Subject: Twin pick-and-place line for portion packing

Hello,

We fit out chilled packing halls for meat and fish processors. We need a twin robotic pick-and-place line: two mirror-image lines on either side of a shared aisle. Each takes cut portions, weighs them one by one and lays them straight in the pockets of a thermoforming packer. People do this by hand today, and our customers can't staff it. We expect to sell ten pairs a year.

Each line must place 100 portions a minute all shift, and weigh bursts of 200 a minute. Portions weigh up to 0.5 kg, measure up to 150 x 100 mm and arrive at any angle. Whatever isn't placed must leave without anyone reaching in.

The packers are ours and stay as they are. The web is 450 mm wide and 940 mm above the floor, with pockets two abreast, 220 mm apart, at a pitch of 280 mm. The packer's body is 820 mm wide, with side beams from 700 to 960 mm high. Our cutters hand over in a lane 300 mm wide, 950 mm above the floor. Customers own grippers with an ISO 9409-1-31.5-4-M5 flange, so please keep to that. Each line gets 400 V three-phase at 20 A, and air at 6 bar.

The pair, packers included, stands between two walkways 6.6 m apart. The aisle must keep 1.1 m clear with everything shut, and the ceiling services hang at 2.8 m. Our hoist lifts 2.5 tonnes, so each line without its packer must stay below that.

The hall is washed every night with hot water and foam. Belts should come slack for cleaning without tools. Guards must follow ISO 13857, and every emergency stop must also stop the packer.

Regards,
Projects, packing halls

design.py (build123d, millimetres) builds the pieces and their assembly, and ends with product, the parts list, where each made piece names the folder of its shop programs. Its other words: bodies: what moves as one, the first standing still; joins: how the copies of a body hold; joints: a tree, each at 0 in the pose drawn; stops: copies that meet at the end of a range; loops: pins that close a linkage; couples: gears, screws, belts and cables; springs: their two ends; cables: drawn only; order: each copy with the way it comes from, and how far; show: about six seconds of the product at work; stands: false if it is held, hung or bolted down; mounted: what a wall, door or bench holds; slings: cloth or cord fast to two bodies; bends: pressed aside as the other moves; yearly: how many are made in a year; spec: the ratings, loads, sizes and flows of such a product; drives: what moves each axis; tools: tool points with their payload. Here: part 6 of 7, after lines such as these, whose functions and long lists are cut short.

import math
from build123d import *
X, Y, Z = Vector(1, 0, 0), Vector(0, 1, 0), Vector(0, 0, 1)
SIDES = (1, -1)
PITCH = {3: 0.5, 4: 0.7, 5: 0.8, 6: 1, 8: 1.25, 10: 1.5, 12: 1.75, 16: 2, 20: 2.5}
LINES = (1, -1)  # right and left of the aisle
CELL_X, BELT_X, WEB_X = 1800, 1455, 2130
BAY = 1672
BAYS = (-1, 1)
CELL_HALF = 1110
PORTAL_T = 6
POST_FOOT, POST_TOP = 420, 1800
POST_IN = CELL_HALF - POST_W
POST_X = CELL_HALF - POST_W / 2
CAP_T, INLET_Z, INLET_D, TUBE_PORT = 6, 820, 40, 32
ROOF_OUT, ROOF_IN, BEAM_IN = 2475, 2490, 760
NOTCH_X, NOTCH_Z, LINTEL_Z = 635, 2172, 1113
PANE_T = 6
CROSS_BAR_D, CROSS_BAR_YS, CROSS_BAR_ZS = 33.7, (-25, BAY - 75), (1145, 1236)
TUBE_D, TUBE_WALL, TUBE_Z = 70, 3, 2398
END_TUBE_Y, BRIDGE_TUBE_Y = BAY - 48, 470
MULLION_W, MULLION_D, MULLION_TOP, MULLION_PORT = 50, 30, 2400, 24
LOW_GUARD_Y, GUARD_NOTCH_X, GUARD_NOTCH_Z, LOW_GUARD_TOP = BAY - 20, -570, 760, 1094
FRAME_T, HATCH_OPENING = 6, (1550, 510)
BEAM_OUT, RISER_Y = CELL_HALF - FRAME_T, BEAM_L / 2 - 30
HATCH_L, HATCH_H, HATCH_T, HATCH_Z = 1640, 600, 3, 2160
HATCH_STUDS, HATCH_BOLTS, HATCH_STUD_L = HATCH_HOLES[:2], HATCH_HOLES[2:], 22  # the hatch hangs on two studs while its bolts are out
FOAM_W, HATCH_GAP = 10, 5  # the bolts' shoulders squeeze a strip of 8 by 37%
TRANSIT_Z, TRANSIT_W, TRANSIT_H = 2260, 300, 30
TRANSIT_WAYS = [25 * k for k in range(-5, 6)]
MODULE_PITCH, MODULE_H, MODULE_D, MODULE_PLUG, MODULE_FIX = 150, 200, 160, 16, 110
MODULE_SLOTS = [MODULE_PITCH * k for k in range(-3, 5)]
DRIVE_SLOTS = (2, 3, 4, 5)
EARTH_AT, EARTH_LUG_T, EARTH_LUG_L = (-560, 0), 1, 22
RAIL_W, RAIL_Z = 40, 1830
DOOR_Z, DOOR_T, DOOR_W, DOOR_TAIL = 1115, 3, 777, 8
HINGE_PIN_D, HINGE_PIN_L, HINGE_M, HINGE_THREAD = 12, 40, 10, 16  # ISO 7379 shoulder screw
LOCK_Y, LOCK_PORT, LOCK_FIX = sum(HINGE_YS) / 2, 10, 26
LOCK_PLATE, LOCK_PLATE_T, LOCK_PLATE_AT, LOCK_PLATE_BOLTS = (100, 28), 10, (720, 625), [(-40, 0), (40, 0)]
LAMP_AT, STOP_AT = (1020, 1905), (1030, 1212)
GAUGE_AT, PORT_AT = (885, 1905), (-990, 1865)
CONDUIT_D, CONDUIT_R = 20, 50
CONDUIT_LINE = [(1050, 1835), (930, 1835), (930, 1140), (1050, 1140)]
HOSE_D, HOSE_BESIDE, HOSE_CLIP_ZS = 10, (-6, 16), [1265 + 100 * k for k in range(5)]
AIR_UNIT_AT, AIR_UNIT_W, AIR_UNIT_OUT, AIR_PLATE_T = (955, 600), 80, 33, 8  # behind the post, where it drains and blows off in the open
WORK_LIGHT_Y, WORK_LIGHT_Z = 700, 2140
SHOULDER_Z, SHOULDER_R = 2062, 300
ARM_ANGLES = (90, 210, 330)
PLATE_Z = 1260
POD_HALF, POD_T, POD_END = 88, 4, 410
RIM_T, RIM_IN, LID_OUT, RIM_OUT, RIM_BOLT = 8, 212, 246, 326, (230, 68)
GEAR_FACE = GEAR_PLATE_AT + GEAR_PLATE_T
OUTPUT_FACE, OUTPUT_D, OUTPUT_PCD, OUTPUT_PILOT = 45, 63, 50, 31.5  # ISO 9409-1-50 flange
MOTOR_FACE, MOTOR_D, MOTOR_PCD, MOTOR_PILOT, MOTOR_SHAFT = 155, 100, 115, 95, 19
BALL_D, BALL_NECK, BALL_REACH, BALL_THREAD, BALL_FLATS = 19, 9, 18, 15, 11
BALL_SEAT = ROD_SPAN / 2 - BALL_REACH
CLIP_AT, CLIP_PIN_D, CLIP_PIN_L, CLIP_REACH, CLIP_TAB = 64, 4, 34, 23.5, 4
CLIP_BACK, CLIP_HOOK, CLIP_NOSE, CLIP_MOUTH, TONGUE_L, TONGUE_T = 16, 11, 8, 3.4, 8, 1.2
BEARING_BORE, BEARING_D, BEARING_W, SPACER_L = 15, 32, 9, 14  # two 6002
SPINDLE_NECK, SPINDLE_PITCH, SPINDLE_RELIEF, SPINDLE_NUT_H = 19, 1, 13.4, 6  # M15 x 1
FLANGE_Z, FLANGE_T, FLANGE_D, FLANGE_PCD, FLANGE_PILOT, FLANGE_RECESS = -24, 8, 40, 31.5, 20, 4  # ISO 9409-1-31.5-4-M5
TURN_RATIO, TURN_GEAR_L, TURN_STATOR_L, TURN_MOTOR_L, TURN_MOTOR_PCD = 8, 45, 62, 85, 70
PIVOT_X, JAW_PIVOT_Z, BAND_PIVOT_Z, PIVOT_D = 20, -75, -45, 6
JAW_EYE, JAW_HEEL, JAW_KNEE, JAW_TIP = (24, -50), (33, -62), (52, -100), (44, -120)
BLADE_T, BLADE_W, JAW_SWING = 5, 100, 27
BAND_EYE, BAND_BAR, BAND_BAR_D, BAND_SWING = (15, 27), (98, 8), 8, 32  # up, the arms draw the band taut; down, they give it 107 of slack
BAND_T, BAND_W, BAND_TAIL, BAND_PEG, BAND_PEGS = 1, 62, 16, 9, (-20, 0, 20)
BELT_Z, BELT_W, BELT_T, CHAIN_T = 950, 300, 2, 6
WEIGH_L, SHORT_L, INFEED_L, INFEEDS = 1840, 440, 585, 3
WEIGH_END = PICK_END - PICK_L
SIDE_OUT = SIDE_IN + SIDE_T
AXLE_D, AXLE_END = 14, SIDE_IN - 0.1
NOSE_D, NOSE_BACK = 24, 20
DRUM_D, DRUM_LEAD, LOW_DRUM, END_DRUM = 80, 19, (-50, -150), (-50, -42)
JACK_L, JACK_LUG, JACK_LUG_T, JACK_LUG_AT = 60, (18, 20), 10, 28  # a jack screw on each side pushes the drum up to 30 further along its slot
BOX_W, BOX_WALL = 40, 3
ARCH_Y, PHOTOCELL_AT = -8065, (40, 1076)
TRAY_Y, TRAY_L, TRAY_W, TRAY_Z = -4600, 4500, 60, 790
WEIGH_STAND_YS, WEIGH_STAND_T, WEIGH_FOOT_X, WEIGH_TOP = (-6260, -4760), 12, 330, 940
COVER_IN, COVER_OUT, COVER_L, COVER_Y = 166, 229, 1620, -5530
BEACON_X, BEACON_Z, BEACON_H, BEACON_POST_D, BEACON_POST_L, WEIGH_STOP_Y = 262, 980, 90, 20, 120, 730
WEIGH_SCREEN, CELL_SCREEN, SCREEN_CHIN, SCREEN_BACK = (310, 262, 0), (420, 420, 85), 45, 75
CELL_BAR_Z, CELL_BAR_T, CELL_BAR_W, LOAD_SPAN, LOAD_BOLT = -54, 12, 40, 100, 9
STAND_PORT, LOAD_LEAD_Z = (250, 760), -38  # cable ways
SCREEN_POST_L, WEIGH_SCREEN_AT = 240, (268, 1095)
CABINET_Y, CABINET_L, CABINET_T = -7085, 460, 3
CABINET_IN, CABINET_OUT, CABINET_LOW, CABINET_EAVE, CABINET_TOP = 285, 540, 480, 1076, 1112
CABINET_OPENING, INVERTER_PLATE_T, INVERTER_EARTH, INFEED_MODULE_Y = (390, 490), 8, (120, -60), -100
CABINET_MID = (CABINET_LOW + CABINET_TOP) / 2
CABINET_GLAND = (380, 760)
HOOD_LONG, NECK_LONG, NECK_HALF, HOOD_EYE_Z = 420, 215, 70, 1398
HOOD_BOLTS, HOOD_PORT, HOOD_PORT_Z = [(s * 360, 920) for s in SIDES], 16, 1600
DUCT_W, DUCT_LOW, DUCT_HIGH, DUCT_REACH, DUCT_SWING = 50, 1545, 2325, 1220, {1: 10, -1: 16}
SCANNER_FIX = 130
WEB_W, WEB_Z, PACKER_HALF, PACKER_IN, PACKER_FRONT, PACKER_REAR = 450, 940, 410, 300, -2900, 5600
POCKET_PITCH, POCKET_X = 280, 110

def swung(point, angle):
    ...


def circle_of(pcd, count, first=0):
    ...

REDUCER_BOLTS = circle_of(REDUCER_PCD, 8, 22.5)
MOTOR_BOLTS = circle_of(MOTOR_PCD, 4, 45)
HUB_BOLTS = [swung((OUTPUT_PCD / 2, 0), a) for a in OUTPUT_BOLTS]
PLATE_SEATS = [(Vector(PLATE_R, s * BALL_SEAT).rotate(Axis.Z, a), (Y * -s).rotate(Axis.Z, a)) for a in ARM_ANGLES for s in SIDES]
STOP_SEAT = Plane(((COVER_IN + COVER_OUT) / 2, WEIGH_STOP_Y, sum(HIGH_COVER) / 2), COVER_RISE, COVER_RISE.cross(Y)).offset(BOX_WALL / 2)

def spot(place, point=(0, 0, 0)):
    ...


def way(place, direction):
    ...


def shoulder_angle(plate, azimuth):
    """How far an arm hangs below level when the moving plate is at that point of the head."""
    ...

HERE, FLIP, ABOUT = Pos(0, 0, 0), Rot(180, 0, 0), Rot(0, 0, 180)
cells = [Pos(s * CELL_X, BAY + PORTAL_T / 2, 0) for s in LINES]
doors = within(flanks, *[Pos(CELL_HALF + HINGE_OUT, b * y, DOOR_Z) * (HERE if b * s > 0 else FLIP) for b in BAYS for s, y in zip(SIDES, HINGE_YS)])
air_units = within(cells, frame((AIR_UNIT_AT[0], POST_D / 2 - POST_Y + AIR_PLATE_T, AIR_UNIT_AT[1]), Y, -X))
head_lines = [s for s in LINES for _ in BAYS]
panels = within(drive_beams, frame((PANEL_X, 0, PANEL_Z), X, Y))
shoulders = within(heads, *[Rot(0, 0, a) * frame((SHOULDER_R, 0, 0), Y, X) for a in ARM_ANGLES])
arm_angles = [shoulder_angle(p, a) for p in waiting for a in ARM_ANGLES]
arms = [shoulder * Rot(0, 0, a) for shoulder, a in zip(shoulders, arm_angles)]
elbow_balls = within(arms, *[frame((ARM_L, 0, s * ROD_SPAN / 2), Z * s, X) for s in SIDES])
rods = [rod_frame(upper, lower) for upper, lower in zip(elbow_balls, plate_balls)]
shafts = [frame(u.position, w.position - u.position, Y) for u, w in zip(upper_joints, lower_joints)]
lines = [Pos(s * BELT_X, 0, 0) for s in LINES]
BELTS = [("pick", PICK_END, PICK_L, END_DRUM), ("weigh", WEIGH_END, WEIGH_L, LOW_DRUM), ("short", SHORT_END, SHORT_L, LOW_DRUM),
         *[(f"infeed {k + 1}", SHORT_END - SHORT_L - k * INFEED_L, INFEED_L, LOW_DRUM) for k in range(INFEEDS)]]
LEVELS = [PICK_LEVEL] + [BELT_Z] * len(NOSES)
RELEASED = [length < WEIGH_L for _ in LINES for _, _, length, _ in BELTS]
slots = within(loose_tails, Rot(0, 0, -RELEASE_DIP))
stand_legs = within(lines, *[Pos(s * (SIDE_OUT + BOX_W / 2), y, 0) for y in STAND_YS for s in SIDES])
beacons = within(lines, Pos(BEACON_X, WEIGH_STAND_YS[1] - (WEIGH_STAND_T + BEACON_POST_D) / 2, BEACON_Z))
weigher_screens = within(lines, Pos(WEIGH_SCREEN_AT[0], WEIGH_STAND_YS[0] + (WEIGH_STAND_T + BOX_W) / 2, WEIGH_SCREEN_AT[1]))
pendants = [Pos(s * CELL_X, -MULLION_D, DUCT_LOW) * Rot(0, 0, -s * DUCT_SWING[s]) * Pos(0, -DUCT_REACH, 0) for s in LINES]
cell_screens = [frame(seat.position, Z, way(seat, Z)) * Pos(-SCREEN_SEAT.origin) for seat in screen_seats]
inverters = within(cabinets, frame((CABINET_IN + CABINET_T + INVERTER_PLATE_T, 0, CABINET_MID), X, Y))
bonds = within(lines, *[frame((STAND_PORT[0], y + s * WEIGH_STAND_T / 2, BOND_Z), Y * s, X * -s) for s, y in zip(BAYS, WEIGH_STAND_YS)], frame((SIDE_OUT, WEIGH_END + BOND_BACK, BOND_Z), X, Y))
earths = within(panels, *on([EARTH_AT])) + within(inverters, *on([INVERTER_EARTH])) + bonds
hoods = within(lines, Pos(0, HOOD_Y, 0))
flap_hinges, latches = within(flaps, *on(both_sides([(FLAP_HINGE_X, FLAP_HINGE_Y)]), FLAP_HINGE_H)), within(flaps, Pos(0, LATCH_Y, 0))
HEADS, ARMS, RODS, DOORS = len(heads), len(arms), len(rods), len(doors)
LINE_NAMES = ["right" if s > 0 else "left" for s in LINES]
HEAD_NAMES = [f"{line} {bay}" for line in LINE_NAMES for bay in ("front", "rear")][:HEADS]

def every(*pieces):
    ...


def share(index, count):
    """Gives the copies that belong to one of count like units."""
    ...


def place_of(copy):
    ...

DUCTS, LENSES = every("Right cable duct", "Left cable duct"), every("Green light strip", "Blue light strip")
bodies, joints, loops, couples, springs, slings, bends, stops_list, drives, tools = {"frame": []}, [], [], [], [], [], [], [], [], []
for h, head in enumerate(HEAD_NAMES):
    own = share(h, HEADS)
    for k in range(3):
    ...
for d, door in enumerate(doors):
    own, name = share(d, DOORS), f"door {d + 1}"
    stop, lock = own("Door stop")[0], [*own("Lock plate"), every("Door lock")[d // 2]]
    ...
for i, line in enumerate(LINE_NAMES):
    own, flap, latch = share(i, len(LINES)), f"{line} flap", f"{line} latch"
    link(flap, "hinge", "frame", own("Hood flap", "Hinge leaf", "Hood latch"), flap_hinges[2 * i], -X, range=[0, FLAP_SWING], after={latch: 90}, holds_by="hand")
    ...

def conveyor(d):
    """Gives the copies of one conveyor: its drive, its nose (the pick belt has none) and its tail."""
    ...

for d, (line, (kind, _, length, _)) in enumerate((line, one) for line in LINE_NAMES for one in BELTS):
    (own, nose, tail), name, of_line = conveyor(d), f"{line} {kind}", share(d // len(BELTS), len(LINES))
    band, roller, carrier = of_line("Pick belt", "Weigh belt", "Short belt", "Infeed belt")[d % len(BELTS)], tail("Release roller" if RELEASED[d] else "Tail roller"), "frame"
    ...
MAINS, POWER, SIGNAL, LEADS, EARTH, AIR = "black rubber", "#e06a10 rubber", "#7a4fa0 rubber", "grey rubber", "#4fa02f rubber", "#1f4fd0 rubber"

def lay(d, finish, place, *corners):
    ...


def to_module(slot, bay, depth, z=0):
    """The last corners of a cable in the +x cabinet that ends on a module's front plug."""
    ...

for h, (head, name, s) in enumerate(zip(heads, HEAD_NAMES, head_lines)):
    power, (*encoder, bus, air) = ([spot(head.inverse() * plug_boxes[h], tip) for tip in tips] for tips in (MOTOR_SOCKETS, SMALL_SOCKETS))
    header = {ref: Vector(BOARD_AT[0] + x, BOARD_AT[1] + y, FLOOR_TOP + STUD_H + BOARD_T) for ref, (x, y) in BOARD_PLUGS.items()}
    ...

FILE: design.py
for i, (s, cell, line) in enumerate(zip(LINES, cells, lines)):
    def wire(d, finish, *corners):
        """A cable in the cell, with +x toward the aisle."""
        lay(d, finish, cell, *[(-s * x, y, z) for x, y, z in corners])

    def up_post(dx, dz, side=1):
        """Corners from behind a front post through its inlet and up into the cabinet."""
        x = side * (POST_X + dx)
        return [(x, face + 170, INLET_Z + dz), (x, riser + dz, INLET_Z + dz), (x, riser + dz, POST_TOP + 80)] + [(CELL_HALF - 14, face + 200, POST_TOP + 90)] * (side > 0)

    face, riser, front = -BAY, -BAY / 2 - RISER_Y, -BAY - PORTAL_T / 2
    contactor, inputs, safety, branches = (-s * MODULE_SLOTS[k] for k in (0, 1, 6, 7))
    over = lambda k, b=-1: [(x, b * END_TUBE_Y + 6 * (k % 3 - 1), TUBE_Z + 6 * (k // 3)) for x in (-POST_IN, POST_X + 40)]  # across, inside an end tube
    for side in SIDES:
        cross = over if side < 0 else lambda *_: []
        wire(4, LEADS, (side * LAMP_AT[0], face, LAMP_AT[1]), (side * LAMP_AT[0], face + 60, LAMP_AT[1]), *cross(0), *to_module(inputs, -1, MODULE_D, -20 * side))
        wire(4, LEADS, (side * STOP_AT[0], face, STOP_AT[1]), (side * STOP_AT[0], riser, STOP_AT[1]), (side * (POST_X + 9), riser, POST_TOP - 100), (side * (POST_X + 9), riser, POST_TOP + 70),
             *cross(1), *to_module(safety, -1, MODULE_D, -20 * side))
        for b in BAYS:
            lock, light = (side * (CELL_HALF + RAIL_W / 2), b * LOCK_Y), b * BAY / 2 + s * side * WORK_LIGHT_Y
            via = [(POST_X + 20, y, TRANSIT_Z - 20 + 5 * side) for y in (80, -80)] if b > 0 else []
            wire(4, LEADS, (*lock, RAIL_Z - 16), (*lock, RAIL_Z), (side * (CELL_HALF - 22), lock[1], RAIL_Z), (side * (CELL_HALF - 22), lock[1], TRANSIT_Z - 60),
                 *cross(2, b), *via, *to_module(safety, -1, MODULE_D, 50 + 10 * b + 5 * side))
            wire(4, LEADS, (*lock, RAIL_Z + 12), (*lock, RAIL_Z - 12))
            wire(4, LEADS, (side * (BEAM_IN + 4), light, WORK_LIGHT_Z), (side * 810, light, WORK_LIGHT_Z), (side * 810, light, TRANSIT_Z),
                 *(cross(3, b) or [(CELL_HALF - 20, light, TRANSIT_Z)]), *to_module(inputs, b, MODULE_D, 50 + 5 * side))
    wire(4, LEADS, (-s * GAUGE_AT[0], face, GAUGE_AT[1]), (-s * GAUGE_AT[0], face + 80, GAUGE_AT[1]), *(over(4) if s > 0 else [(CELL_HALF - 20, face + 80, GAUGE_AT[1])]), *to_module(inputs, -1, MODULE_D, 30))
    wire(13, MAINS, (POST_X, face + 500, 7), (POST_X, face + 170, 7), *up_post(0, -10), *to_module(contactor, -1, MODULE_D, -60))
    wire(6, SIGNAL, (CELL_X - WEB_X - PACKER_HALF, face + 170, INLET_Z), *up_post(0, 0, -1), *over(5), *to_module(safety, -1, MODULE_D, 5))  # packer
    valve = spot(cell.inverse() * air_units[i], (-20, 65, AIR_UNIT_OUT))
    wire(4, LEADS, (-s * valve.X, valve.Y, valve.Z), (-s * valve.X, valve.Y, valve.Z + 40), *up_post(11, -6, -s), *(over(6) if s > 0 else []), *to_module(safety, -1, MODULE_D, 30))
    front_units, rear_units = ([b * BAY / 2 - s * y for y in MODULE_SLOTS] for b in BAYS)
    chains = [(11, MAINS, z, [front_units[0], front_units[7]]) for z in (20, 45)] + [(9, MAINS, 65, [front_units[7], rear_units[0]]), (10, LEADS, 20, [rear_units[0], rear_units[7]])]
    chains += [(9, MAINS, z, [front_units[7], *(units[k] for k in DRIVE_SLOTS[::-1])]) for z, units in ((-50, front_units), (-62, rear_units))]
    chains += [(8, LEADS, -33, rear_units[:0:-1]), (8, LEADS, -22, [rear_units[7], *front_units[6::-1]])]
    for d, finish, z, units in chains:
        for a, b in zip(units, units[1:]):
            ahead = math.copysign(1, b - a)
            via = [(POST_X, y * ahead, TRANSIT_Z + z / 3) for y in (-70, 70)] if a * b < 0 else []
            wire(d, finish, *to_module(a + 8 * ahead, 0, MODULE_D, z)[::-1], *via, *to_module(b - 8 * ahead, 0, MODULE_D, z))
    belt_x = CELL_X - BELT_X
    aisleward = lambda place, *points: [(-s * q.X, q.Y, q.Z) for q in (spot(cell.inverse() * place, point) for point in points)]
    from_scanner = aisleward(hoods[i], *[(0, y, HOOD_PORT_Z) for y in (SCANNER_FIX + 20, NECK_LONG + 40)]) + aisleward(pendants[i], (s * 110, -270, -40), (0, -60, 3))
    from_screen = aisleward(cell_screens[i], (0, 0, -4), (0, 0, -70), (SCREEN_BACK + 50, 0, -70)) + aisleward(pendants[i], (0, -40, -100), (0, -40, -3))
    for start, k in ((from_scanner, 1), (from_screen, -1)):
        gap, entry = 2.6 * k, TRANSIT_WAYS[0] - BAY / 2
        wire(5, SIGNAL, *start, *aisleward(pendants[i], (0, 12, 3 * k)), (gap, front - MULLION_D, DUCT_HIGH - 3), (gap, front - 12, DUCT_HIGH + 8), (gap, front - 12, ROOF_OUT), (gap, front + 130, ROOF_OUT),
             (725, front + 130, TRANSIT_Z + gap), (725, entry, TRANSIT_Z + gap), (CELL_HALF - 14, entry, TRANSIT_Z + gap), *to_module(inputs, -1, MODULE_D, 10 + 55 * k))
    inlet, outlet = (spot(cell.inverse() * air_units[i], (-side * AIR_UNIT_W / 2, 0, AIR_UNIT_OUT)) for side in SIDES)
    x, y, gap = CONDUIT_LINE[1][0] + HOSE_BESIDE[0], front - CONDUIT_D / 2 - HOSE_BESIDE[1], (LOW_GUARD_TOP + LINTEL_Z) / 2
    lay(HOSE_D, AIR, cell, (inlet.X + 45, face + 500, 5), (inlet.X + 45, inlet.Y, 5), inlet + X * 45, inlet)
    lay(HOSE_D, AIR, cell, outlet, outlet - X * 45, (outlet.X - 45, outlet.Y, gap), (POST_IN - 12, y, gap), (x, y, 1220), (x, y, 1720), (1010, y, 1830), (GAUGE_AT[0] + 32, y, GAUGE_AT[1] - 20))

    def to_cabinet(k, end, unit=0):
        """The last corners of a cable that enters the infeed cabinet by its rear or front gland, and ends on the inverter or the unit beside it."""
        dx, dz = swung((8.5, 0), 45 * k) if k else (0, 0)
        x, z = CABINET_GLAND[0] + dx, CABINET_GLAND[1] + dz
        return [(x, CABINET_Y + end * (CABINET_L / 2 + 90), z), (x, CABINET_Y + end * 170, z), (CABINET_OUT + 10, CABINET_Y + end * 170, z), *to_unit(unit + end * 8, 12 * k - 50)]

    def to_unit(y, z):
        return [(x, CABINET_Y + y, CABINET_MID + z) for x in (CABINET_OUT + 10, CABINET_IN + CABINET_T + INVERTER_PLATE_T + MODULE_D + MODULE_PLUG)]

    def past_stands(k, count=2, unit=0):
        dx, dz = swung((10, 0), 45 * k) if k else (0, 0)
        return [(STAND_PORT[0] + dx, y, STAND_PORT[1] + dz) for y in (WEIGH_STAND_YS[count - 1] + 45, WEIGH_STAND_YS[0] - 60)] + to_cabinet(k, 1, unit)

    def from_cell(corners, dx, dz):
        """A run up the aisle post taken backward, and on to the mouth of the tray."""
        return [(s * (belt_x - x), y - front, z) for x, y, z in corners[::-1]] + [(tray + s * dx, corners[0][1] - front, INLET_Z + dz), (tray + s * dx, TRAY_Y + TRAY_L + 20, TRAY_Z + 10 + dz)]

    def off_tray(dx, dz, under):
        """From the tray's end to the side on which the weigher's fittings and the infeed cabinet stand."""
        x, y = tray + s * dx, TRAY_Y - 45
        return [(x, y, TRAY_Z + 10 + dz)] + [(x, y, under), (STAND_PORT[0], y, under)] * (s > 0)

    tray = -s * (SIDE_OUT + BOX_W + TRAY_W / 2)
    to_fuses = [(CELL_HALF - 14, face + 300, TRANSIT_Z - 36), *[(POST_X, y, TRANSIT_Z - 36) for y in (-70, 70)], *to_module(branches, 1, MODULE_D, 50)]
    lay(9, MAINS, line, *from_cell(up_post(0, 12) + to_module(branches, -1, MODULE_D, -20), 17, 0), *off_tray(17, 0, 690), *past_stands(0))  # trunk
    lay(6, LEADS, line, *from_cell(up_post(-12, 3) + to_fuses, 17, 9), *off_tray(17, 9, 720), *past_stands(8, 2, INFEED_MODULE_Y))
    lay(5, LEADS, line, *to_unit(INFEED_MODULE_Y, 65)[::-1], *to_unit(0, 65))
    stem_end, under = (spot(Pos(0, COVER_Y, 0) * STOP_SEAT.location, Z * -depth) for depth in (2, 100))
    lay(5, LEADS, line, *from_cell(up_post(-4, 2) + to_module(safety, -1, MODULE_D, -45), 8, 8), *off_tray(8, 8, 675),
        *[(STAND_PORT[0], y, STAND_PORT[1] + 18) for y in (TRAY_Y - 45, under.Y)], under, stem_end)
    for k, (_, end, _, (y, z)) in enumerate(BELTS):
        start = (end + y + DRUM_LEAD, LEVELS[k] + z)
        if k == 0:
            lay(6, LEADS, line, (-s * AXLE_END, *start), (tray + s * 8, *start), (tray + s * 8, 400, start[1]), (tray + s * 8, TRAY_Y + TRAY_L + 20, TRAY_Z + 10), *off_tray(8, 0, 705), *past_stands(1))
            lay(4, SIGNAL, line, *from_cell(up_post(9, 8) + to_module(inputs, -1, MODULE_D, -60), 16, 20)[:-1], (tray + s * 16, 400, start[1]), (tray + s * 16, start[0] - 6, start[1]),
                (-s * AXLE_END, start[0] - 6, start[1]))
        elif k < 3:
            lay(6, LEADS, line, (AXLE_END, *start), (SIDE_OUT + 60, *start), *(past_stands(2) if k == 1 else to_cabinet(3, 1)))
        else:
            x, y, z = SIDE_OUT + 22, CABINET_Y - CABINET_L / 2 - 90, start[1] + 8 * (k - 4)
            lay(6, AIR, line, (AXLE_END, *start), (x, *start), (x, y, z), *to_cabinet(k + 1, -1))
    cabinet, weigher_in, weigher_out, pick = ([spot(lug, (0, -EARTH_LUG_L - y, 3.5)) for y in (0, 35)] for lug in [earths[len(panels) + i], *bonds[3 * i:][:3]])
    lay(4, EARTH, HERE, *weigher_in, *[spot(line, corner) for corner in to_cabinet(0, 1)[:2]], cabinet[1] + X * 60, *cabinet[::-1])
    lay(4, EARTH, HERE, *weigher_out, *pick[::-1])
    plug = spot(inverters[i], (0, -70, MODULE_D + MODULE_PLUG))
    lay(4, EARTH, HERE, plug, plug + X * 30, cabinet[1] + X * 200, *cabinet[::-1])
    middle = WEIGH_END - WEIGH_L / 2 - LOAD_SPAN
    lay(4, SIGNAL, line, (18, middle, BELT_Z + LOAD_LEAD_Z), (STAND_PORT[0], middle, BELT_Z + LOAD_LEAD_Z), *past_stands(4, 1, INFEED_MODULE_Y))
    beacon = spot(line.inverse() * beacons[i])
    lay(4, LEADS, line, beacon - Z * 2, beacon - Z * (BEACON_POST_L + 80), *past_stands(5, 1, INFEED_MODULE_Y))
    foot = spot(line.inverse() * weigher_screens[i])
    lay(5, SIGNAL, line, foot - Z * 4, foot - Z * (SCREEN_POST_L + 35), *past_stands(7, 1, INFEED_MODULE_Y))
    x, z = s * PHOTOCELL_AT[0], PHOTOCELL_AT[1]
    lay(4, LEADS, line, (x + 10, ARCH_Y + 12, z), (s * 45 + 220, ARCH_Y + 12, z - 32), (s * 45 + 220, ARCH_Y + 12, 900), (SIDE_OUT + 22, ARCH_Y + 20, 898), (SIDE_OUT + 22, ARCH_Y + 40, 820),
        (SIDE_OUT + 22, CABINET_Y - CABINET_L / 2 - 90, 820), *to_cabinet(1, -1, INFEED_MODULE_Y))


# ---------------------------------------------------------------- order of assembly


def put(copies, direction=None, travel=60):
    return [{"put": copies, **({"from": direction, "travel": travel} if direction is not None else {})}]


def fit(copies, direction=Z, travel=60):
    """Steps that bring copies in along a direction of their own; those that come the same way share a step."""
    batches = {}
    for copy in copies:
        batches.setdefault(tuple(round(v, 5) for v in way(place_of(copy), direction)), []).append(copy)
    return [{"put": batch, "from": heading, "travel": travel} for heading, batch in batches.items()]


def singly(copies, direction, travel=60):
    return [step for copy in copies for step in put([copy], direction, travel)]


def from_both_sides(copies, travel=60):
    return [step for k, copy in enumerate(copies) for step in put([copy], X * SIDES[k % 2], travel)]


def unit(name, steps, *path):
    """A group that is built aside and then brought in; the path runs from its place outward."""
    return [{"group": name, "steps": steps}, {"put": ["@" + name], "path": list(path)}]


def screw_in(feet):
    """Each foot gets its lock nut, and then goes up into its leg."""
    return [step for nut, foot in feet for step in unit(foot.lower(), put([foot]) + put([nut], Z, 100), Z * -100)]


def conveyor_steps(i):
    own, name = share(i, len(LINES)), LINE_NAMES[i]
    pick, rod, leg, tie, plate = own("Pick side"), own("Bed rod"), own("Infeed leg", "Stand leg"), own("Stand tie"), own("Box plate")
    feet, posts_and_plates = list(zip(every("Stand foot nut"), every("Stand foot"))), list(zip(every("Screen post"), every("Screen plate")))
    leg_feet, stand_feet = feet[i * len(leg):][:len(leg)], feet[len(stand_legs) + 4 * i:][:4]

    def running_gear(first, *belts):
        steps = fit(own("Jack lug")[2 * first:][:2 * len(own(*belts))], X, 15)
        for d in range(len(BELTS) * i + first, len(BELTS) * i + first + len(own(*belts))):
            one, nose, tail = conveyor(d)
            steps += [{"put": one("Drum shaft", "Drum shell"), "path": [Y * 70, Z * -1000]}] + fit(one("Drum bolt")[:1], Z, 30) + fit(one("Drum bolt")[1:], Z, 70)
            steps += [{"put": [screw], "path": [Y * -JACK_L, *out]} for screw, out in zip(one("Jack screw"), ([X * 20, Z * 400], [X * -60, Z * -400]))] if RELEASED[d] else fit(one("Jack screw"), Z, JACK_L)
            steps += singly(nose("Nose roller"), Z) + fit(nose("Bearing block", "Block insert"), Z, 30) + fit(nose("Block bolt"), Z, 30)
            if RELEASED[d]:
                steps += [{"put": tail("Release axle", "Release roller"), "path": [way(slots[0], X) * -NOSE_D, Z * 40]}] + put(tail("Release arm"), Z, 40) + fit(tail("Release pin", "Release bolt"), Z, 30)
            else:
                steps += put(tail("Tail axle", "Tail roller"), Z, 40) + fit(tail("Tail bolt"), Z, 30)
        return steps + [{"put": own(*belts), "in_place": "threaded"}]

    hood = put(own("Hood back")) + fit(own("Hood side"), X) + put(own("Hood front"), -Y) + put(own("Hood cap"), Z) + put(own("Scanner"), -Z, 800) + fit(own("Scanner bolt"))
    hood += fit(own("Hood flap")) + fit(own("Hood hinge", "Hinge leaf")) + fit(own("Hood latch")) + [{"put": own("Latch cam"), "path": [way(latches[i], Z) * -40, Z * -600]}]
    steps = put(pick[:1]) + singly(pick[2::2], Z) + put(own("Return bar"), -X) + put(own("Pick bed"), Z) + singly(pick[1::2], -X) + put(leg[4::2], X) + put(leg[5::2], -X)
    steps += put(tie[2:], -Z, 400) + put(plate[4:], -Z, 30) + put(own("Leg cap"), Z) + put(own("Cable tray"), X * -LINES[i]) + put(own("Tunnel guard"), Z, 200)
    steps += fit(own("Tunnel bolt")) + unit(f"{name} hood", hood + fit(own("Hood grommet")), Z * 200) + fit(own("Hood bolt")) + screw_in(leg_feet[4:])
    order = unit(f"{name} pick conveyor", steps + running_gear(0, "Pick belt"), Z * 2600)

    stand, side = own("Weigher stand"), own("Weigh side")
    deck = put(own("Weigh deck")) + singly(own("Deck pad", "Load cell"), -Z) + fit(own("Deck screw"))
    steps = put(side[:1]) + put(own("Load cell bar") + rod[:4], -X) + put(side[1:], -X) + put(stand, -Z, 300)
    steps += from_both_sides(own("Weigher tie"), 100) + put(own("Weigher beam", "Switch beam", "Beacon post"), Z, 200) + put(own("Weigher beam end", "Switch beam end"), Z, 200)
    steps += put(own("Weigher plate"), -Z, 30) + singly(posts_and_plates[i], Z, 200) + screw_in(stand_feet)
    steps += put(own("Load cell shim"), Z) + unit(f"{name} weigh deck", deck, Z * 150) + fit(own("Load cell screw", "Weigher grommet")) + put(own("Weigh bed"), Z)
    order += unit(f"{name} weigher", steps + running_gear(1, "Weigh belt"), Z * 2600)

    rail, side = own("Infeed rail"), own("Short side", "Infeed side")
    steps = put(rail[:1]) + put(side[::2], -X) + put(rod[4:], -X) + put(side[1::2], -X) + put(rail[1:], -X) + put(own("Release shaft"), X, 400) + fit(own("Release crank"))
    steps += put(leg[:4:2], X) + put(leg[1:4:2], -X) + put(tie[:2], -Z, 400) + put(plate[:4], -Z, 30) + fit(own("Rail cap")) + put(own("Short bed", "Infeed bed"), Z)
    steps += put(own("Drip chute"), -X) + put(own("Cabinet bracket", "Infeed skirt"), X) + put(own("Cabinet shell"), X) + singly(own("Inverter plate", "Cabinet frame"), X, 300) + put(own("Cabinet end"), X, 300) + screw_in(leg_feet[:4])
    steps += put(own("Sensor arch"), Z, 200) + running_gear(2, "Short belt", "Infeed belt") + put(own("Side guide"), Z) + fit(own("Guide bolt"), Z, 20)
    return order + unit(f"{name} infeed", steps, Z * 2600)


def head_steps(h):
    own, name = share(h, HEADS), HEAD_NAMES[h]
    steps = put(own("Drum floor")) + put(own("Turn seat", "Board stud"), Z) + put(own("Gear plate"), -Z) + put(own("Pod"), -Z) + fit(own("Pod flange"))
    steps += singly(own("Front drum wall", "Rear drum wall"), Z, 200) + fit(own("Plug box")) + fit(own("Cowl panel", "Arm cowl panel", "Front cowl panel"), X, 300) + put(own("Drum rim"), Z)
    for a in range(3 * h, 3 * h + 3):
        arm = share(a, ARMS)
        drive = put(arm("Reducer case", "Reducer output", "Reducer sun")) + fit(arm("Servo stator", "Servo rotor", "Servo brake", "Servo encoder"))
        drive += singly(arm("Motor screw"), way(shoulders[a], Z), 30) + fit(arm("Flange ring"), -Z) + fit(arm("Reducer dowel"))
        steps += unit(f"{name} drive {a % 3 + 1}", drive, way(shoulders[a], Z) * POD_END)
    steps += fit(own("Reducer bolt")) + fit(own("Shoulder seal"), -Z) + fit(own("Pod gasket")) + fit(own("Pod lid")) + fit(own("Pod bolt"))
    steps += put(own("Turn gear case", "Turn gear output", "Turn gear sun"), Z, 250) + fit(own("Turn gear screw"), Z, 200)
    steps += put(own("Turn stator", "Turn rotor", "Turn encoder"), Z, 200) + fit(own("Turn motor screw"), Z, 200) + put(own("Turn seal", "Air grommet", "Brake button"), -Z) + fit(own("Silencer"))
    steps += put(own("Measuring board", "Valve block"), Z, 200) + fit(own("Board screw"), Z, 200) + singly(own("Drum gasket", "Drum lid"), Z) + fit(own("Lid bolt"))
    for a in range(3 * h, 3 * h + 3):
        arm = share(a, ARMS)
        welding = put(arm("Arm hub")) + fit(arm("Arm tube")) + fit(arm("Elbow pin"), Z, 100) + fit(arm("Arm cap")) + fit(arm("Hub dowel"), -Z) + fit(arm("Elbow ball"))
        steps += unit(f"{name} arm {a % 3 + 1}", welding, way(arms[a], Z) * -60) + fit(arm("Hub screw"), Z, 80) + fit(arm("Hub cap"), -Z)

    yoke, cross, cross_pin = own("Joint yoke"), own("Joint cross"), own("Yoke pin")
    shaft = put(own("Shaft tube")) + fit(own("Shaft plug")) + fit(own("Slide bush")) + fit(own("Bush screw")) + fit(own("Slide bar"), Z, 300)
    shaft += put([yoke[0], cross[0], yoke[1]], way(shafts[h], -Z), 30) + put([yoke[2], cross[1], yoke[3]], way(shafts[h], Z), 30) + fit(cross_pin[1:3])
    steps += unit(f"{name} telescopic shaft", shaft, Z * -200) + fit(cross_pin[:1])
    lower, upper = (list(rings) for rings in zip(own("Bearing outer"), own("Bearing inner")))
    plate = put(own("Moving plate")) + put(lower, Z) + put(own("Outer spacer", "Inner spacer"), Z) + put(upper, Z) + fit(own("Bearing retainer")) + fit(own("Retainer screw"))
    plate += unit(f"{name} spindle", put(own("Tool spindle")) + put(own("Coupling dowel"), -Z), Z * -80)
    plate += fit(own("Spindle nut")) + fit(own("Plate ball"), Z, 16) + put(own("Tool coupling"), -Z) + fit(own("Coupling screw"))
    steps += unit(f"{name} moving plate", plate, Z * -60) + fit(cross_pin[3:])
    for r in range(6 * h, 6 * h + 6):
        rod = share(r, RODS)
        welding = put(rod("Rod")) + fit(rod("Socket"), -X) + fit(rod("Clip pin")) + fit(rod("Socket liner"), -Z)
        welding += [{"put": [c], "path": [way(rods[r], X) * -math.copysign(CLIP_NOSE + CLIP_PIN_D, way(place_of(c), X).dot(way(rods[r], X))), way(rods[r], Z) * -30]} for c in rod("Spring clip")]
        steps += unit(f"{name} rod {r % 6 + 1}", welding, way(rods[r], Z) * 14, way(elbow_balls[r], Z) * 8, way(shoulders[r // 2], X) * 600)
    steps += [step for c in own("Rod spring") for step in put([c], way(place_of(c), Y) * -math.copysign(1, way(place_of(c), Y).Z), 40)]
    steps += [{"put": own("Arm tie", "Rod tie"), "in_place": "tied"}]

    pin, rams = own("Cylinder pin"), [list(two) for two in zip(own("Cylinder barrel"), own("Cylinder rod"))]
    hand = put(own("Gripper body")) + put(rams[0], -Z) + put(rams[1], -Z) + fit([pin[0], pin[2]]) + fit(own("Jaw"), X) + fit(own("Jaw pin"), Z, 80) + fit([pin[1], pin[3]])
    first, second = (fit([arm], X) + fit([pivot], Z, 100) for arm, pivot in zip(own("Band arm"), own("Band pin")))
    hand += first + [{"put": rams[2], "path": [Z * -3, X * -120]}] + fit(pin[4:5]) + second + fit(pin[5:]) + [{"put": own("Gripper band"), "in_place": "wound"}]
    steps += unit(f"{name} gripper", hand, Z * -30) + fit(own("Lock pin"))
    return unit(f"{name} head", steps, Z * -2400) + [{"put": [bolt], "path": [Z * -45, way(shoulder, X) * 240, Z * 600]} for bolt, shoulder in zip(own("Hanger bolt"), shoulders[3 * h:])]


def cell_steps(i):
    own = share(i, len(LINES))
    post, bar = own("Front post", "Post"), own("Cross bar")
    steps = put(own("Middle portal")) + from_both_sides(post[2:4], 250) + put(bar[:2], -Y, 150) + fit(own("Beam cabinet"), Z, 750) + fit(own("Hatch frame"))
    steps += put(own("Drive panel")[:1], -Y, BAY) + put(own("Drive panel")[1:], Y, BAY) + put(post[:2] + post[4:], -Z)
    steps += put(own("Front portal"), -Y) + put(own("Rear portal"), Y) + put(own("Sill"), Y, 150) + put(bar[2:], -Y, 150)
    steps += put(own("Post cap"), -Z) + put(own("Leg"), -Z, 30) + put(own("Foot plate"), -Z, 30) + put(own("Window bracket"), Z, 400)
    steps += put(own("End tube", "Cross tube"), Z, 200) + put(own("Bridge rib"), Z) + put(own("Bridge"), Z) + put(own("Hanger"), -Z) + fit(own("Window rib", "Mullion lug"), -Y) + fit(own("Stop tab", "Air plate"))
    steps += put(own("Mullion", "Conduit", "Port cover"), -Y) + fit(own("Mullion tab")) + fit(own("Door rail", "Hinge lug"), X) + put(own("Lock sleeve"), Z, 700) + screw_in(zip(own("Cell foot nut"), own("Cell foot")))
    steps += put(DUCTS[i:i + 1], -Y) + put(own("Screen bracket"), -Y)
    steps += [{"put": [pane], "path": [way(place_of(pane), Z) * -inward, Z * -2400]} for pane, inward in zip(own("End window"), (120, 40))] + fit(own("Window bolt"))
    steps += [{"put": [c], "path": [way(place_of(c), Z) * 30, way(place_of(c), Z) + Z * 45 * (place_of(c).position.Z < CROSS_BAR_ZS[1]), way(place_of(c), Z) * 90]} for c in own("Window nut")]
    steps += [step for h in range(HEADS) if head_lines[h] == LINES[i] for step in head_steps(h)]
    guards = [step for c in own("Low guard") for step in put([c], Y * math.copysign(1, place_of(c).position.Y - BAY), 80)] + singly(own("Reject chute", "Reject roof"), Y, 200)
    return unit(f"{LINE_NAMES[i]} cell", steps, Z * 2600) + guards


def door_steps(d):
    own = share(d, DOORS)
    steps = put(own("Door leaf")) + fit(own("Door stile"), X) + fit(own("Door stop"), X) + fit(own("Door frame"), -Z) + fit(own("Door handle")) + fit(own("Door pane", "Lock plate")) + fit(own("Pane bolt", "Plate bolt"))
    return fit(own("Hinge bush"), -Z) + unit(f"door {d + 1}", steps, way(doors[d], X) * 100) + [{"put": [c], "path": [way(place_of(c), Z) * 130, way(doors[d], X) * 100]} for c in own("Hinge pin")]


PACKER_PARTS = ("Packer frame", "Packer foot", "Forming hood", "Forming die", "Die pipe", "Sealing hood", "Film web", "Unwind brake", "Tracking actuator", "Film shaft", "Top film roll", "Web roller", "Roller core", "Dancer roller",
                "Packer panel", "Packer stop plate", "Packer stop", "Packer start", "Packer button")
HANDED_PARTS = [("Right unwinder", "Film roll", "Flat film"), ("Left unwinder", "Full film roll", "Left flat film")]
MODULES = ("Shoulder drive", "Turn drive", "Input module", "Main contactor", "Breaker block", "Safety controller", "Power supply", "Fuse block", "Motion controller", "Air unit", "Belt inverter", "Infeed module")
TWO_PART_FITTINGS = zip(every("Lamp base", "Stop box", "Beacon base", "Weigher screen", "Cell screen"),
                        every(*("Green lamp", "Red lamp")[:len(LINES)], "Stop knob", "Beacon dome", "Weigher glass", "Cell glass"))

order = [step for i in range(len(LINES)) for step in put(share(i, len(LINES))(*PACKER_PARTS) + every(*HANDED_PARTS[i]), Z, 1200) + conveyor_steps(i) + cell_steps(i)]
order += fit(every(*MODULES), Z, 400) + fit(every("Module screw"), Z, 400) + fit(every("Inlet grommet", "Blind grommet", "Conduit plug", "Hose clip"), Z, 100)
order += [step for piece in ("Earth lug", "Earth bolt") for step in fit(every(piece)[:-len(bonds)], Z, 400) + fit(every(piece)[-len(bonds):], Z, 20)]
order += [{"put": [c], "path": [Z * 130, way(place_of(c), X) * 300]} for c in every("Riser grommet")] + fit(every("Screen grommet"), Z, 30)
order += [{"put": [c], "path": [way(place_of(c), Z) * 20, Z * 200, way(place_of(c), Z) * -100]} for c in every("Lock grommet")]
order += [step for c in every("Cable transit", "Blanking plate", "Work light", "Door lock", "Pressure display", "Photocell", "Cabinet gland") for step in fit([c], Z, 30)]
order += [{"put": [c], "path": [way(place_of(c), Z) * 50, X * 230, Z * 2000]} for c in every("Gland nut")]
order += [step for base, top in TWO_PART_FITTINGS for step in put([base, top], way(place_of(base), Z), 20)]
order += [{"put": [c], "path": [way(place_of(c), Z) * 30, Z * 100, way(place_of(c), Z) * 500]} for c in every("Light nut")] + fit(every("Lock screw"), Z, 700) + fit(every("Screen bolt"), Z, 30)
order += fit(every("Hatch stud", "Hatch gasket")) + fit(every("Hatch")) + fit(every("Hatch bolt", "Hatch nut"))
order += [{"put": [base, lens], "path": [Z * 5, way(place_of(base), X) * 100]} for base, lens in zip(every("Light strip base"), LENSES)] + fit(every("Strip screw"), Z, 700)
for i, name in enumerate(LINE_NAMES):
    own = share(i, len(LINES))
    order += [{"group": f"{name} cabinet door", "steps": put(own("Cabinet door")) + fit(own("Cabinet lock")) + fit(own("Cabinet cam"), -Z) + fit(own("Cabinet seal"), -Z)},
              {"put": [f"@{name} cabinet door"], "path": [Y * 18, X * 100]}] + put(own("Cabinet hinge", "Cabinet hinge leaf"), Y, 40)
order += [{"put": [c], "path": [Y * math.copysign(80, place_of(c).position.Y - BAY), Z * 420, way(place_of(c), X) * 1500]} for c in every("Web guard")]
order += fit(every("Guard washer")) + fit(every("Guard bolt"))
order += [step for d in range(DOORS) for step in door_steps(d)]



def reach(x, y, z, turn=0, grip=0, slack=0):
    """Joint values that bring every moving plate to x from the aisle's middle, y along its bay and height z."""
    move = {}
    for h, (s, head) in enumerate(zip(head_lines, HEAD_NAMES)):
        goal = Vector(s * (x - CELL_X), y, z - SHOULDER_Z)
        move |= {f"{head} shoulder {k + 1}": round(shoulder_angle(goal, a) - arm_angles[3 * h + k], 1) for k, a in enumerate(ARM_ANGLES)}
        move |= {f"{head} turn": s * turn, f"{head} jaw": grip * JAW_SWING, f"{head} band arm": slack * BAND_SWING}
    return move


TIP_GAP = 1.5  # under the band, as the jaws sweep through their lowest point
PICK_Z, CARRY_Z = BELT_Z + TIP_GAP + BAND_T + BLADE_T / 2 + math.hypot(*JAW_TIP) - JAW_PIVOT_Z - FLANGE_Z, BELT_Z + 380
POCKET = (WEB_X + POCKET_X, 100)
# The band comes down slack and drapes over the portion, and the jaws shut under it. Over the pocket they open, and the band snaps taut and throws it down.
CYCLE = [(reach(BELT_X, 0, PICK_Z, 0, 0, 1), 0.5), (reach(BELT_X, 16, PICK_Z, 0, 1, 1), 0.4), (reach(BELT_X + 80, 80, CARRY_Z, 0, 1, 1), 0.5),
         (reach(CELL_X, 80, CARRY_Z, 45, 1, 1), 0.6), (reach(*POCKET, PLATE_Z, 90, 1, 1), 0.7), (reach(*POCKET, PICK_Z, 90, 1, 1), 0.3), (reach(*POCKET, PICK_Z, 90, 0, 1), 0.3),
         (reach(*POCKET, PICK_Z, 90), 0.3), (reach(WEB_X, 60, CARRY_Z, 90), 0.5), (reach(CELL_X, 0, CARRY_Z, 45), 0.7), (reach(BELT_X, 0, PLATE_Z), 0.8)]
DRUM_RATE = 55
show = [{"move": move | {j["name"]: round(DRUM_RATE * sum(t for _, t in CYCLE[:k + 1])) for j in joints if j["name"].endswith("belt")}, "seconds": seconds}
        for k, (move, seconds) in enumerate(CYCLE)]

# ---------------------------------------------------------------- pieces

STAINLESS, STAINLESS_316, ACETAL = "stainless steel 304", "stainless steel 316", "acetal (POM)"
MATT, BRIGHT = "bead-blasted stainless steel", "polished stainless steel"
BLACK, DARK, RED, YELLOW = "black plastic", "dark grey plastic", "#d0281e plastic", "#f2b90f plastic"
REDUCER = "planetary reducer size 090, 35:1, flange output on taper roller bearings"
SERVO = "AC servo motor 400 V 1 kW 3.2 Nm with 24 V brake and multi-turn encoder"
TURN_GEAR = "planetary gearbox size 050, 8:1"
TURN_SERVO = "AC servo motor 400 V 200 W 0.64 Nm with multi-turn encoder"
CARDAN = "stainless universal joint, bores 10 with cross holes 4"
CYLINDER = "double-acting stainless air cylinder, bore 10, stroke 25"
DRUM_MOTOR = "lagged drum motor 80 x 300, 400 V 250 W, with gearing and encoder"  # the sprocket profile for the pick belt is drawn smooth
TAIL_ROLLER = "stainless conveyor roller 24 x 300 on sealed bearings"
RELEASE_ROLLER = "stainless conveyor roller 24 x 300 on sealed bearings, axle 315 long"
BEARING_BLOCK = "hygienic bracket bearing unit with sealed stainless ball insert, bore 12"
LAMP, DOOR_LAMP, BEACON = "angled LED signal lamp 24 V 2 W", "LED status light bar 1360 long, 24 V 6 W, IP69K", "LED beacon 24 V 2 W"
STOP_BUTTON = "emergency stop button in its box, two channels, 24 V"
FLAP_HINGE, LATCH = "weld-on stainless flap hinge 60", "clip-in quarter-turn latch with detents, for a 32 hole"
DOOR_HINGE, CABINET_LOCK = "weld-on stainless barrel hinge 14 x 70", "clip-in quarter-turn latch with detents and a 36 grip, for a 32 hole"
WEIGH_TERMINAL, CELL_TERMINAL = "washdown touch terminal 12 inch, 24 V 25 W", "washdown touch terminal 17 inch, 24 V 35 W"
PACKER = "thermoforming packer for a 450 web"


def thread(male, d, start, along, length, pitch=None):
    return {"male": male, "d": d, "pitch": pitch or PITCH[d], "from": Vector(start), "to": Vector(start) + along * length}


def stem(d, z0, z1, pitch=None):
    return thread(True, d, Z * z0, Z, z1 - z0, pitch)


def nuts(d, points, z, depth):
    return [thread(False, d, (x, y, z), Z, depth) for x, y in points]


FITTING_STEM = stem(16, 0, 1 - PORTAL_T, 1)
PLANNED_THREADS = {"ball_stud": [stem(8, -BALL_REACH - 2.5, -BALL_REACH - BALL_THREAD)],
                   "elbow_pin": [thread(False, 8, Z * (s * BALL_SEAT), Z * -s, BALL_THREAD + 2) for s in SIDES],
                   "moving_plate": [thread(False, 8, start, along, BALL_THREAD + 2) for start, along in PLATE_SEATS]}


def made(folder, material=STAINLESS, finish=MATT):
    return {"folder": folder, "material": material, "finish": finish, **({"threads": PLANNED_THREADS[folder]} if folder in PLANNED_THREADS else {})}


def standard(name):
    return {"bought": name, "material": STAINLESS, "finish": BRIGHT}


def bought(name, finish, grams, **more):
    return {"bought": name, "finish": finish, "grams": grams, **more}


product = {
    "name": "Twin robotic batching line",
    "yearly": 10,
    "pieces": {
        "Front portal": made("front_portal"),
        "Rear portal": made("rear_portal"),
        "Middle portal": made("middle_portal"),
        "Front post": made("front_post"),
        "Post": made("post"),
        "Post cap": made("post_cap"),
        "Leg": made("leg"),
        "Foot plate": made("foot_plate"),
        "Cell foot": bought("hygienic levelling foot M20, base 150 with anchor hole", BRIGHT, 1100, material=STAINLESS, threads=[stem(20, 110, 24)]),
        "Cell foot nut": standard("ISO4035 M20"),
        "Sill": made("sill"),
        "Cross bar": made("cross_bar", finish=BRIGHT),
        "Mullion": made("mullion"),
        "Mullion lug": made("mullion_lug"),
        "Beam cabinet": made("beam_cabinet"),
        "Hatch frame": made("hatch_frame"),
        "Hatch gasket": bought("self-adhesive silicone sponge strip 10 x 8, joined to a frame", "blue rubber", 90, material="foam"),
        "Hatch": made("hatch"),
        "Hatch bolt": bought("hygienic shoulder bolt 8 x 8, M6, with sealing ring", BRIGHT, 9, material=STAINLESS, threads=[stem(6, -HATCH_T - HATCH_GAP, -HATCH_T - HATCH_GAP - FRAME_T - 1)]),
        "Hatch stud": bought("stainless collar stud, M6 and M8", BRIGHT, 14, material=STAINLESS, threads=[stem(6, 0, -FRAME_T - 1), stem(8, HATCH_GAP, HATCH_STUD_L)]),
        "Hatch nut": bought("hygienic cap nut M8 with sealing ring", BRIGHT, 16, material=STAINLESS, threads=nuts(8, [(0, 0)], 0, HATCH_STUD_L - HATCH_GAP)),
        "Drive panel": made("drive_panel"),
        "Earth lug": bought("toothed ring terminal M6 for the earth wire", "zinc steel", 4, material="copper"),
        "Earth bolt": standard("ISO4762 M6x8"),
        "Inlet grommet": bought("snap-in membrane cable entry with strain relief, for a 40 hole", "black rubber", 11, material="rubber EPDM"),
        "Riser grommet": bought("snap-in membrane cable entry with strain relief, for a 40 hole", "black rubber", 11, material="rubber EPDM"),
        "Blind grommet": bought("blind grommet for a 32 hole", "blue rubber", 7, material="rubber EPDM"),
        "Lock grommet": bought("snap-in grommet for a 10 hole", "black rubber", 1, material="rubber EPDM"),
        "End tube": made("cross_tube"),
        "Cross tube": made("cross_tube"),
        "Bridge": made("bridge"),
        "Bridge rib": made("bridge_rib"),
        "Hanger": made("hanger"),
        "Window bracket": made("window_bracket"),
        "Window rib": made("window_rib"),
        "End window": made("end_window", "PC", "clear"),
        "Window bolt": standard("ISO4017 M8x25"),
        "Window nut": bought("flange lock nut DIN 6926 M8", BRIGHT, 9, material=STAINLESS, threads=nuts(8, [(0, 0)], 0, 11)),

        "Low guard": made("low_guard"),
        "Reject chute": made("reject_chute"),
        "Reject roof": made("reject_roof"),
        "Web guard": made("web_guard", "PC", "clear"),
        "Guard washer": standard("ISO7089 M6"),
        "Guard bolt": standard("ISO4017 M6x16"),
        "Conduit": made("conduit", finish=BRIGHT),
        "Port cover": made("port_cover"),
        "Stop tab": made("fixing_tab"),
        "Mullion tab": made("fixing_tab"),
        "Conduit plug": bought("ribbed plug for tube 20 x 2", "grey plastic", 2, material="TPE"),
        "Hose clip": bought("snap-on twin clip for a 20 tube and a 10 hose", BLACK, 2, material="PA6"),
        "Door rail": made("door_rail"),
        "Hinge lug": made("hinge_lug"),
        "Hinge bush": made("hinge_bush", ACETAL, "white plastic"),
        "Door stile": made("door_stile"),
        "Door stop": made("door_stop"),
        "Door leaf": made("door_leaf"),
        "Door frame": made("door_frame"),
        "Door pane": made("door_pane", "PC", "clear"),
        "Pane bolt": bought("stainless flanged shoulder bolt 7 x 6, M5", BRIGHT, 7, material=STAINLESS, threads=[stem(5, -PANE_T, -PANE_T - DOOR_T - 1)]),
        "Hinge pin": bought("stainless shoulder screw 12 x 40, M10", BRIGHT, 60, material=STAINLESS, threads=[stem(HINGE_M, -HINGE_PIN_L, -HINGE_PIN_L - HINGE_THREAD)]),
        "Door handle": made("door_handle", finish=BRIGHT),
        "Door lock": bought("coded magnetic guard lock for two leaves, 500 N each, 24 V 7 W", MATT, 1400, threads=nuts(5, [(0, s * LOCK_FIX) for s in SIDES], 0, 13)),
        "Lock plate": bought("coded armature plate for the magnetic guard lock", BRIGHT, 210, material="stainless steel 430", threads=nuts(5, LOCK_PLATE_BOLTS, 0, LOCK_PLATE_T)),
        "Plate bolt": standard("ISO4017 M5x10"),
        "Lock sleeve": made("lock_sleeve"),
        "Lock screw": standard("ISO4762 M5x50"),
        "Light strip base": bought(DOOR_LAMP, "aluminium", 600, material="aluminium 6063-T6"),
        "Green light strip": bought(DOOR_LAMP, "#5cf0b8 plastic", 250),
        "Blue light strip": bought(DOOR_LAMP, "#6f8cff plastic", 250),
        "Strip screw": standard("ISO4017 M5x10"),
        "Work light": bought("LED machine light 24 V 5 W, IP69K", "#dcebff plastic", 250, threads=[stem(12, 0, -16, 1)]),
        "Light nut": bought("lock nut M12 x 1", BRIGHT, 14, material=STAINLESS, threads=[thread(False, 12, (0, 0, 0), Z, 12, 1)]),
        "Lamp base": bought(LAMP, BLACK, 90, threads=[FITTING_STEM]),
        "Green lamp": bought(LAMP, "#19e08c plastic", 30),
        "Red lamp": bought(LAMP, "#ff4054 plastic", 30),
        "Stop box": bought(STOP_BUTTON, YELLOW, 160, threads=[FITTING_STEM]),
        "Stop knob": bought(STOP_BUTTON, RED, 30),
        "Pressure display": bought("air pressure switch with display, 24 V 1 W", BLACK, 120, threads=[FITTING_STEM]),
        "Cable transit": bought("snap-in cable entry plate, eleven ways", "black rubber", 90, material="TPE"),
        "Blanking plate": bought("snap-in blanking plate", "black rubber", 95, material="TPE"),
        "Air unit": bought("washdown air filter regulator with automatic drain, soft-start and safety dump valve, 24 V 2 W", DARK, 1100),
        "Air plate": made("air_plate"),
        "Shoulder drive": bought("servo drive 400 V, 3 A, 9 A peak, with encoder input, safe torque off and brake output", DARK, 1900),
        "Turn drive": bought("servo drive 400 V, 1.5 A, 4.5 A peak, with encoder input and safe torque off", DARK, 1800),
        "Input module": bought("fieldbus input and output module 24 V, with encoder input", DARK, 500),
        "Main contactor": bought("main contactor 400 V 20 A with circuit breaker", DARK, 1300),
        "Breaker block": bought("block of four three-pole branch breakers 400 V: 10 A, 10 A, 6 A and 4 A", DARK, 1400),
        "Safety controller": bought("two-channel safety controller 24 V", YELLOW, 350),
        "Power supply": bought("power supply 400 V to 24 V 20 A", DARK, 1200),
        "Fuse block": bought("electronic fuses 24 V with bus junction: 10 A, 10 A and 4 A", DARK, 300),
        "Motion controller": bought("industrial PC with motion control, 24 V 40 W", DARK, 1700),
        "Module screw": standard("ISO4762 M5x8"),
        "Drum floor": made("drum_floor"),
        "Front drum wall": made("front_drum_wall"),
        "Rear drum wall": made("rear_drum_wall"),
        "Cowl panel": made("cowl_panel"),
        "Arm cowl panel": made("arm_cowl_panel"),
        "Front cowl panel": made("front_cowl_panel"),
        "Drum rim": made("drum_rim"),
        "Drum gasket": made("drum_gasket", "silicone", "blue rubber"),
        "Drum lid": made("drum_lid"),
        "Lid bolt": bought("hygienic hexagon bolt M6 x 16 with sealing ring", BRIGHT, 8, material=STAINLESS, threads=[stem(6, 0, -16)]),
        "Hanger bolt": standard("ISO4017 M16x30"),
        "Turn seat": made("turn_seat"),
        "Board stud": made("board_stud"),
        "Air grommet": bought("snap-in grommet for an 8 hole", "blue rubber", 1, material="rubber EPDM"),
        "Brake button": bought("sealed push button M16 x 1 with O-ring", BRIGHT, 25, material=STAINLESS, threads=[FITTING_STEM]),
        "Silencer": bought("hooded exhaust silencer M12 x 1 with O-ring", BRIGHT, 30, material=STAINLESS, threads=[stem(12, 0, -RIM_T, 1)]),
        "Measuring board": made("measuring_board", "FR4", "green plastic"),
        "Valve block": bought("valve block, a vented-centre 5/3 and a 5/2 solenoid valve 24 V 1 W, 6 bar", DARK, 260, material="aluminium 6061-T6"),
        "Board screw": standard("ISO4762 M3x6"),
        "Plug box": bought("stainless terminal box with ten glands and ten keyed sockets", MATT, 1500, material=STAINLESS),
        "Pod": made("pod"),
        "Gear plate": made("gear_plate"),
        "Pod flange": made("pod_flange"),
        "Pod gasket": made("pod_gasket", "silicone", "blue rubber"),
        "Pod lid": made("pod_lid"),
        "Pod bolt": bought("hygienic hexagon bolt M6 x 16 with sealing ring", BRIGHT, 8, material=STAINLESS, threads=[stem(6, 0, -16)]),
        "Reducer case": bought(REDUCER, "steel", 2100, material="alloy steel 42CrMo4", threads=nuts(5, REDUCER_BOLTS, GEAR_FACE, 10) + nuts(6, MOTOR_BOLTS, MOTOR_FACE, -14)),
        "Reducer output": bought(REDUCER, "steel", 1400, material="alloy steel 42CrMo4", threads=nuts(6, HUB_BOLTS, OUTPUT_FACE, 12)),
        "Reducer sun": bought(REDUCER, "steel", 200, material="alloy steel 42CrMo4"),
        "Servo stator": bought(SERVO, "black paint", 2700),
        "Servo rotor": bought(SERVO, "steel", 1100, material="steel C45"),
        "Servo brake": bought(SERVO, "dark grey paint", 700),
        "Servo encoder": bought(SERVO, RED, 200),
        "Flange ring": {"bought": "ORING 95x2", "material": "rubber FKM"},
        "Shoulder seal": bought("rotary lip seal 68 x 90 x 8, FKM", "blue rubber", 35, material="rubber FKM"),
        "Reducer bolt": bought("hygienic hexagon bolt M5 x 30 with sealing ring", BRIGHT, 7, material=STAINLESS, threads=[stem(5, 0, -30)]),
        "Reducer dowel": standard("ISO2338 5x14"),
        "Motor screw": standard("ISO4762 M6x20"),
        "Arm hub": made("arm_hub", finish=BRIGHT),
        "Arm tube": made("arm_tube", finish=BRIGHT),
        "Arm cap": made("arm_cap", finish=BRIGHT),
        "Elbow pin": made("elbow_pin", finish=BRIGHT),
        "Hub screw": {"bought": "ISO4762 M6x25 12.9", "material": "alloy steel 42CrMo4", "finish": "blackened steel"},  # tightened to 15 Nm; they stay dry under the hub cap
        "Hub dowel": standard("ISO2338 6x12"),
        "Hub cap": bought("rubber-covered end cap 62 x 8", "grey rubber", 20, material="rubber FKM"),
        "Elbow ball": made("ball_stud", STAINLESS_316, BRIGHT),
        "Plate ball": made("ball_stud", STAINLESS_316, BRIGHT),
        "Rod": made("rod", STAINLESS_316, BRIGHT),
        "Socket": made("socket", STAINLESS_316, BRIGHT),
        "Socket liner": made("socket_liner", ACETAL, "white plastic"),
        "Clip pin": made("clip_pin", STAINLESS_316, BRIGHT),
        "Spring clip": made("spring_clip", "PA12", "white plastic"),
        "Rod spring": made("rod_spring", finish=BRIGHT),
        "Arm tie": bought("metal-detectable cable tie 4.8 x 200", "#1f4fd0 plastic", 1, material="PA6", flexible=True),
        "Rod tie": bought("metal-detectable cable tie 4.8 x 120", "#1f4fd0 plastic", 0.6, material="PA6", flexible=True),
        "Moving plate": made("moving_plate", "aluminium 6061-T6", "aluminium"),
        "Bearing retainer": made("bearing_retainer", finish=BRIGHT),
        "Retainer screw": standard("ISO4762 M3x8"),
        "Bearing outer": standard("BEARING 6002"),
        "Bearing inner": standard("BEARING 6002"),
        "Outer spacer": made("outer_spacer", finish=BRIGHT),
        "Inner spacer": made("inner_spacer", finish=BRIGHT),
        "Tool spindle": made("tool_spindle", finish=BRIGHT),
        "Spindle nut": bought("stainless self-locking bearing nut M15 x 1", BRIGHT, 12, material=STAINLESS, threads=[thread(False, BEARING_BORE, (0, 0, 0), Z, SPINDLE_NUT_H, SPINDLE_PITCH)]),
        "Turn gear case": bought(TURN_GEAR, "steel", 450, material="alloy steel 42CrMo4", threads=nuts(4, circle_of(TURN_MOTOR_PCD, 4, 45), TURN_GEAR_L, -12)),
        "Turn gear output": bought(TURN_GEAR, BRIGHT, 230, material=STAINLESS),
        "Turn gear sun": bought(TURN_GEAR, "steel", 40, material="alloy steel 42CrMo4"),
        "Turn stator": bought(TURN_SERVO, "black paint", 600),
        "Turn encoder": bought(TURN_SERVO, RED, 100),
        "Turn rotor": bought(TURN_SERVO, "steel", 250, material="steel C45"),
        "Turn seal": bought("rotary lip seal 20 x 47 x 7, FKM", "blue rubber", 15, material="rubber FKM"),
        "Turn gear screw": standard("ISO4762 M4x12"),
        "Turn motor screw": standard("ISO4762 M4x12"),
        "Joint yoke": bought(CARDAN, BRIGHT, 40, material=STAINLESS),
        "Joint cross": bought(CARDAN, BRIGHT, 20, material="stainless steel 420"),
        "Yoke pin": standard("ISO2338 4x18"),
        "Shaft plug": made("shaft_plug", finish=BRIGHT),
        "Shaft tube": made("shaft_tube", finish=BRIGHT),
        "Slide bush": made("slide_bush", ACETAL, "white plastic"),
        "Bush screw": standard("ISO7380 M3x6"),
        "Slide bar": made("slide_bar", finish=BRIGHT),
        "Tool coupling": made("tool_coupling", finish=BRIGHT),
        "Coupling screw": standard("ISO4762 M5x12"),
        "Coupling dowel": standard("ISO2338 5x12"),
        "Lock pin": bought("quick-release detent pin 5 x 28", BRIGHT, 8, material=STAINLESS),
        "Gripper body": made("gripper_body", "PA12", "white plastic"),
        "Jaw": made("jaw", "PA12", "white plastic"),
        "Band arm": made("band_arm", "PA12", "white plastic"),
        "Gripper band": made("gripper_band", "silicone", "blue rubber"),
        "Jaw pin": bought("stainless knurled pin 6 x 64", BRIGHT, 14, material=STAINLESS),
        "Band pin": bought("stainless knurled pin 6 x 80", BRIGHT, 18, material=STAINLESS),
        "Cylinder barrel": bought(CYLINDER, BRIGHT, 22, material=STAINLESS),
        "Cylinder rod": bought(CYLINDER, BRIGHT, 10, material=STAINLESS),
        "Cylinder pin": bought("stainless knurled pin 4 x 24", BRIGHT, 2, material=STAINLESS),
        "Pick side": made("pick_side"),
        "Pick bed": made("pick_bed"),
        "Weigh side": made("weigh_side"),
        "Weigh bed": made("weigh_bed"),
        "Short side": made("short_side"),
        "Short bed": made("short_bed"),
        "Infeed side": made("infeed_side"),
        "Infeed bed": made("infeed_bed"),
        "Bed rod": made("bed_rod", finish=BRIGHT),
        "Nose roller": made("nose_roller", finish=BRIGHT),
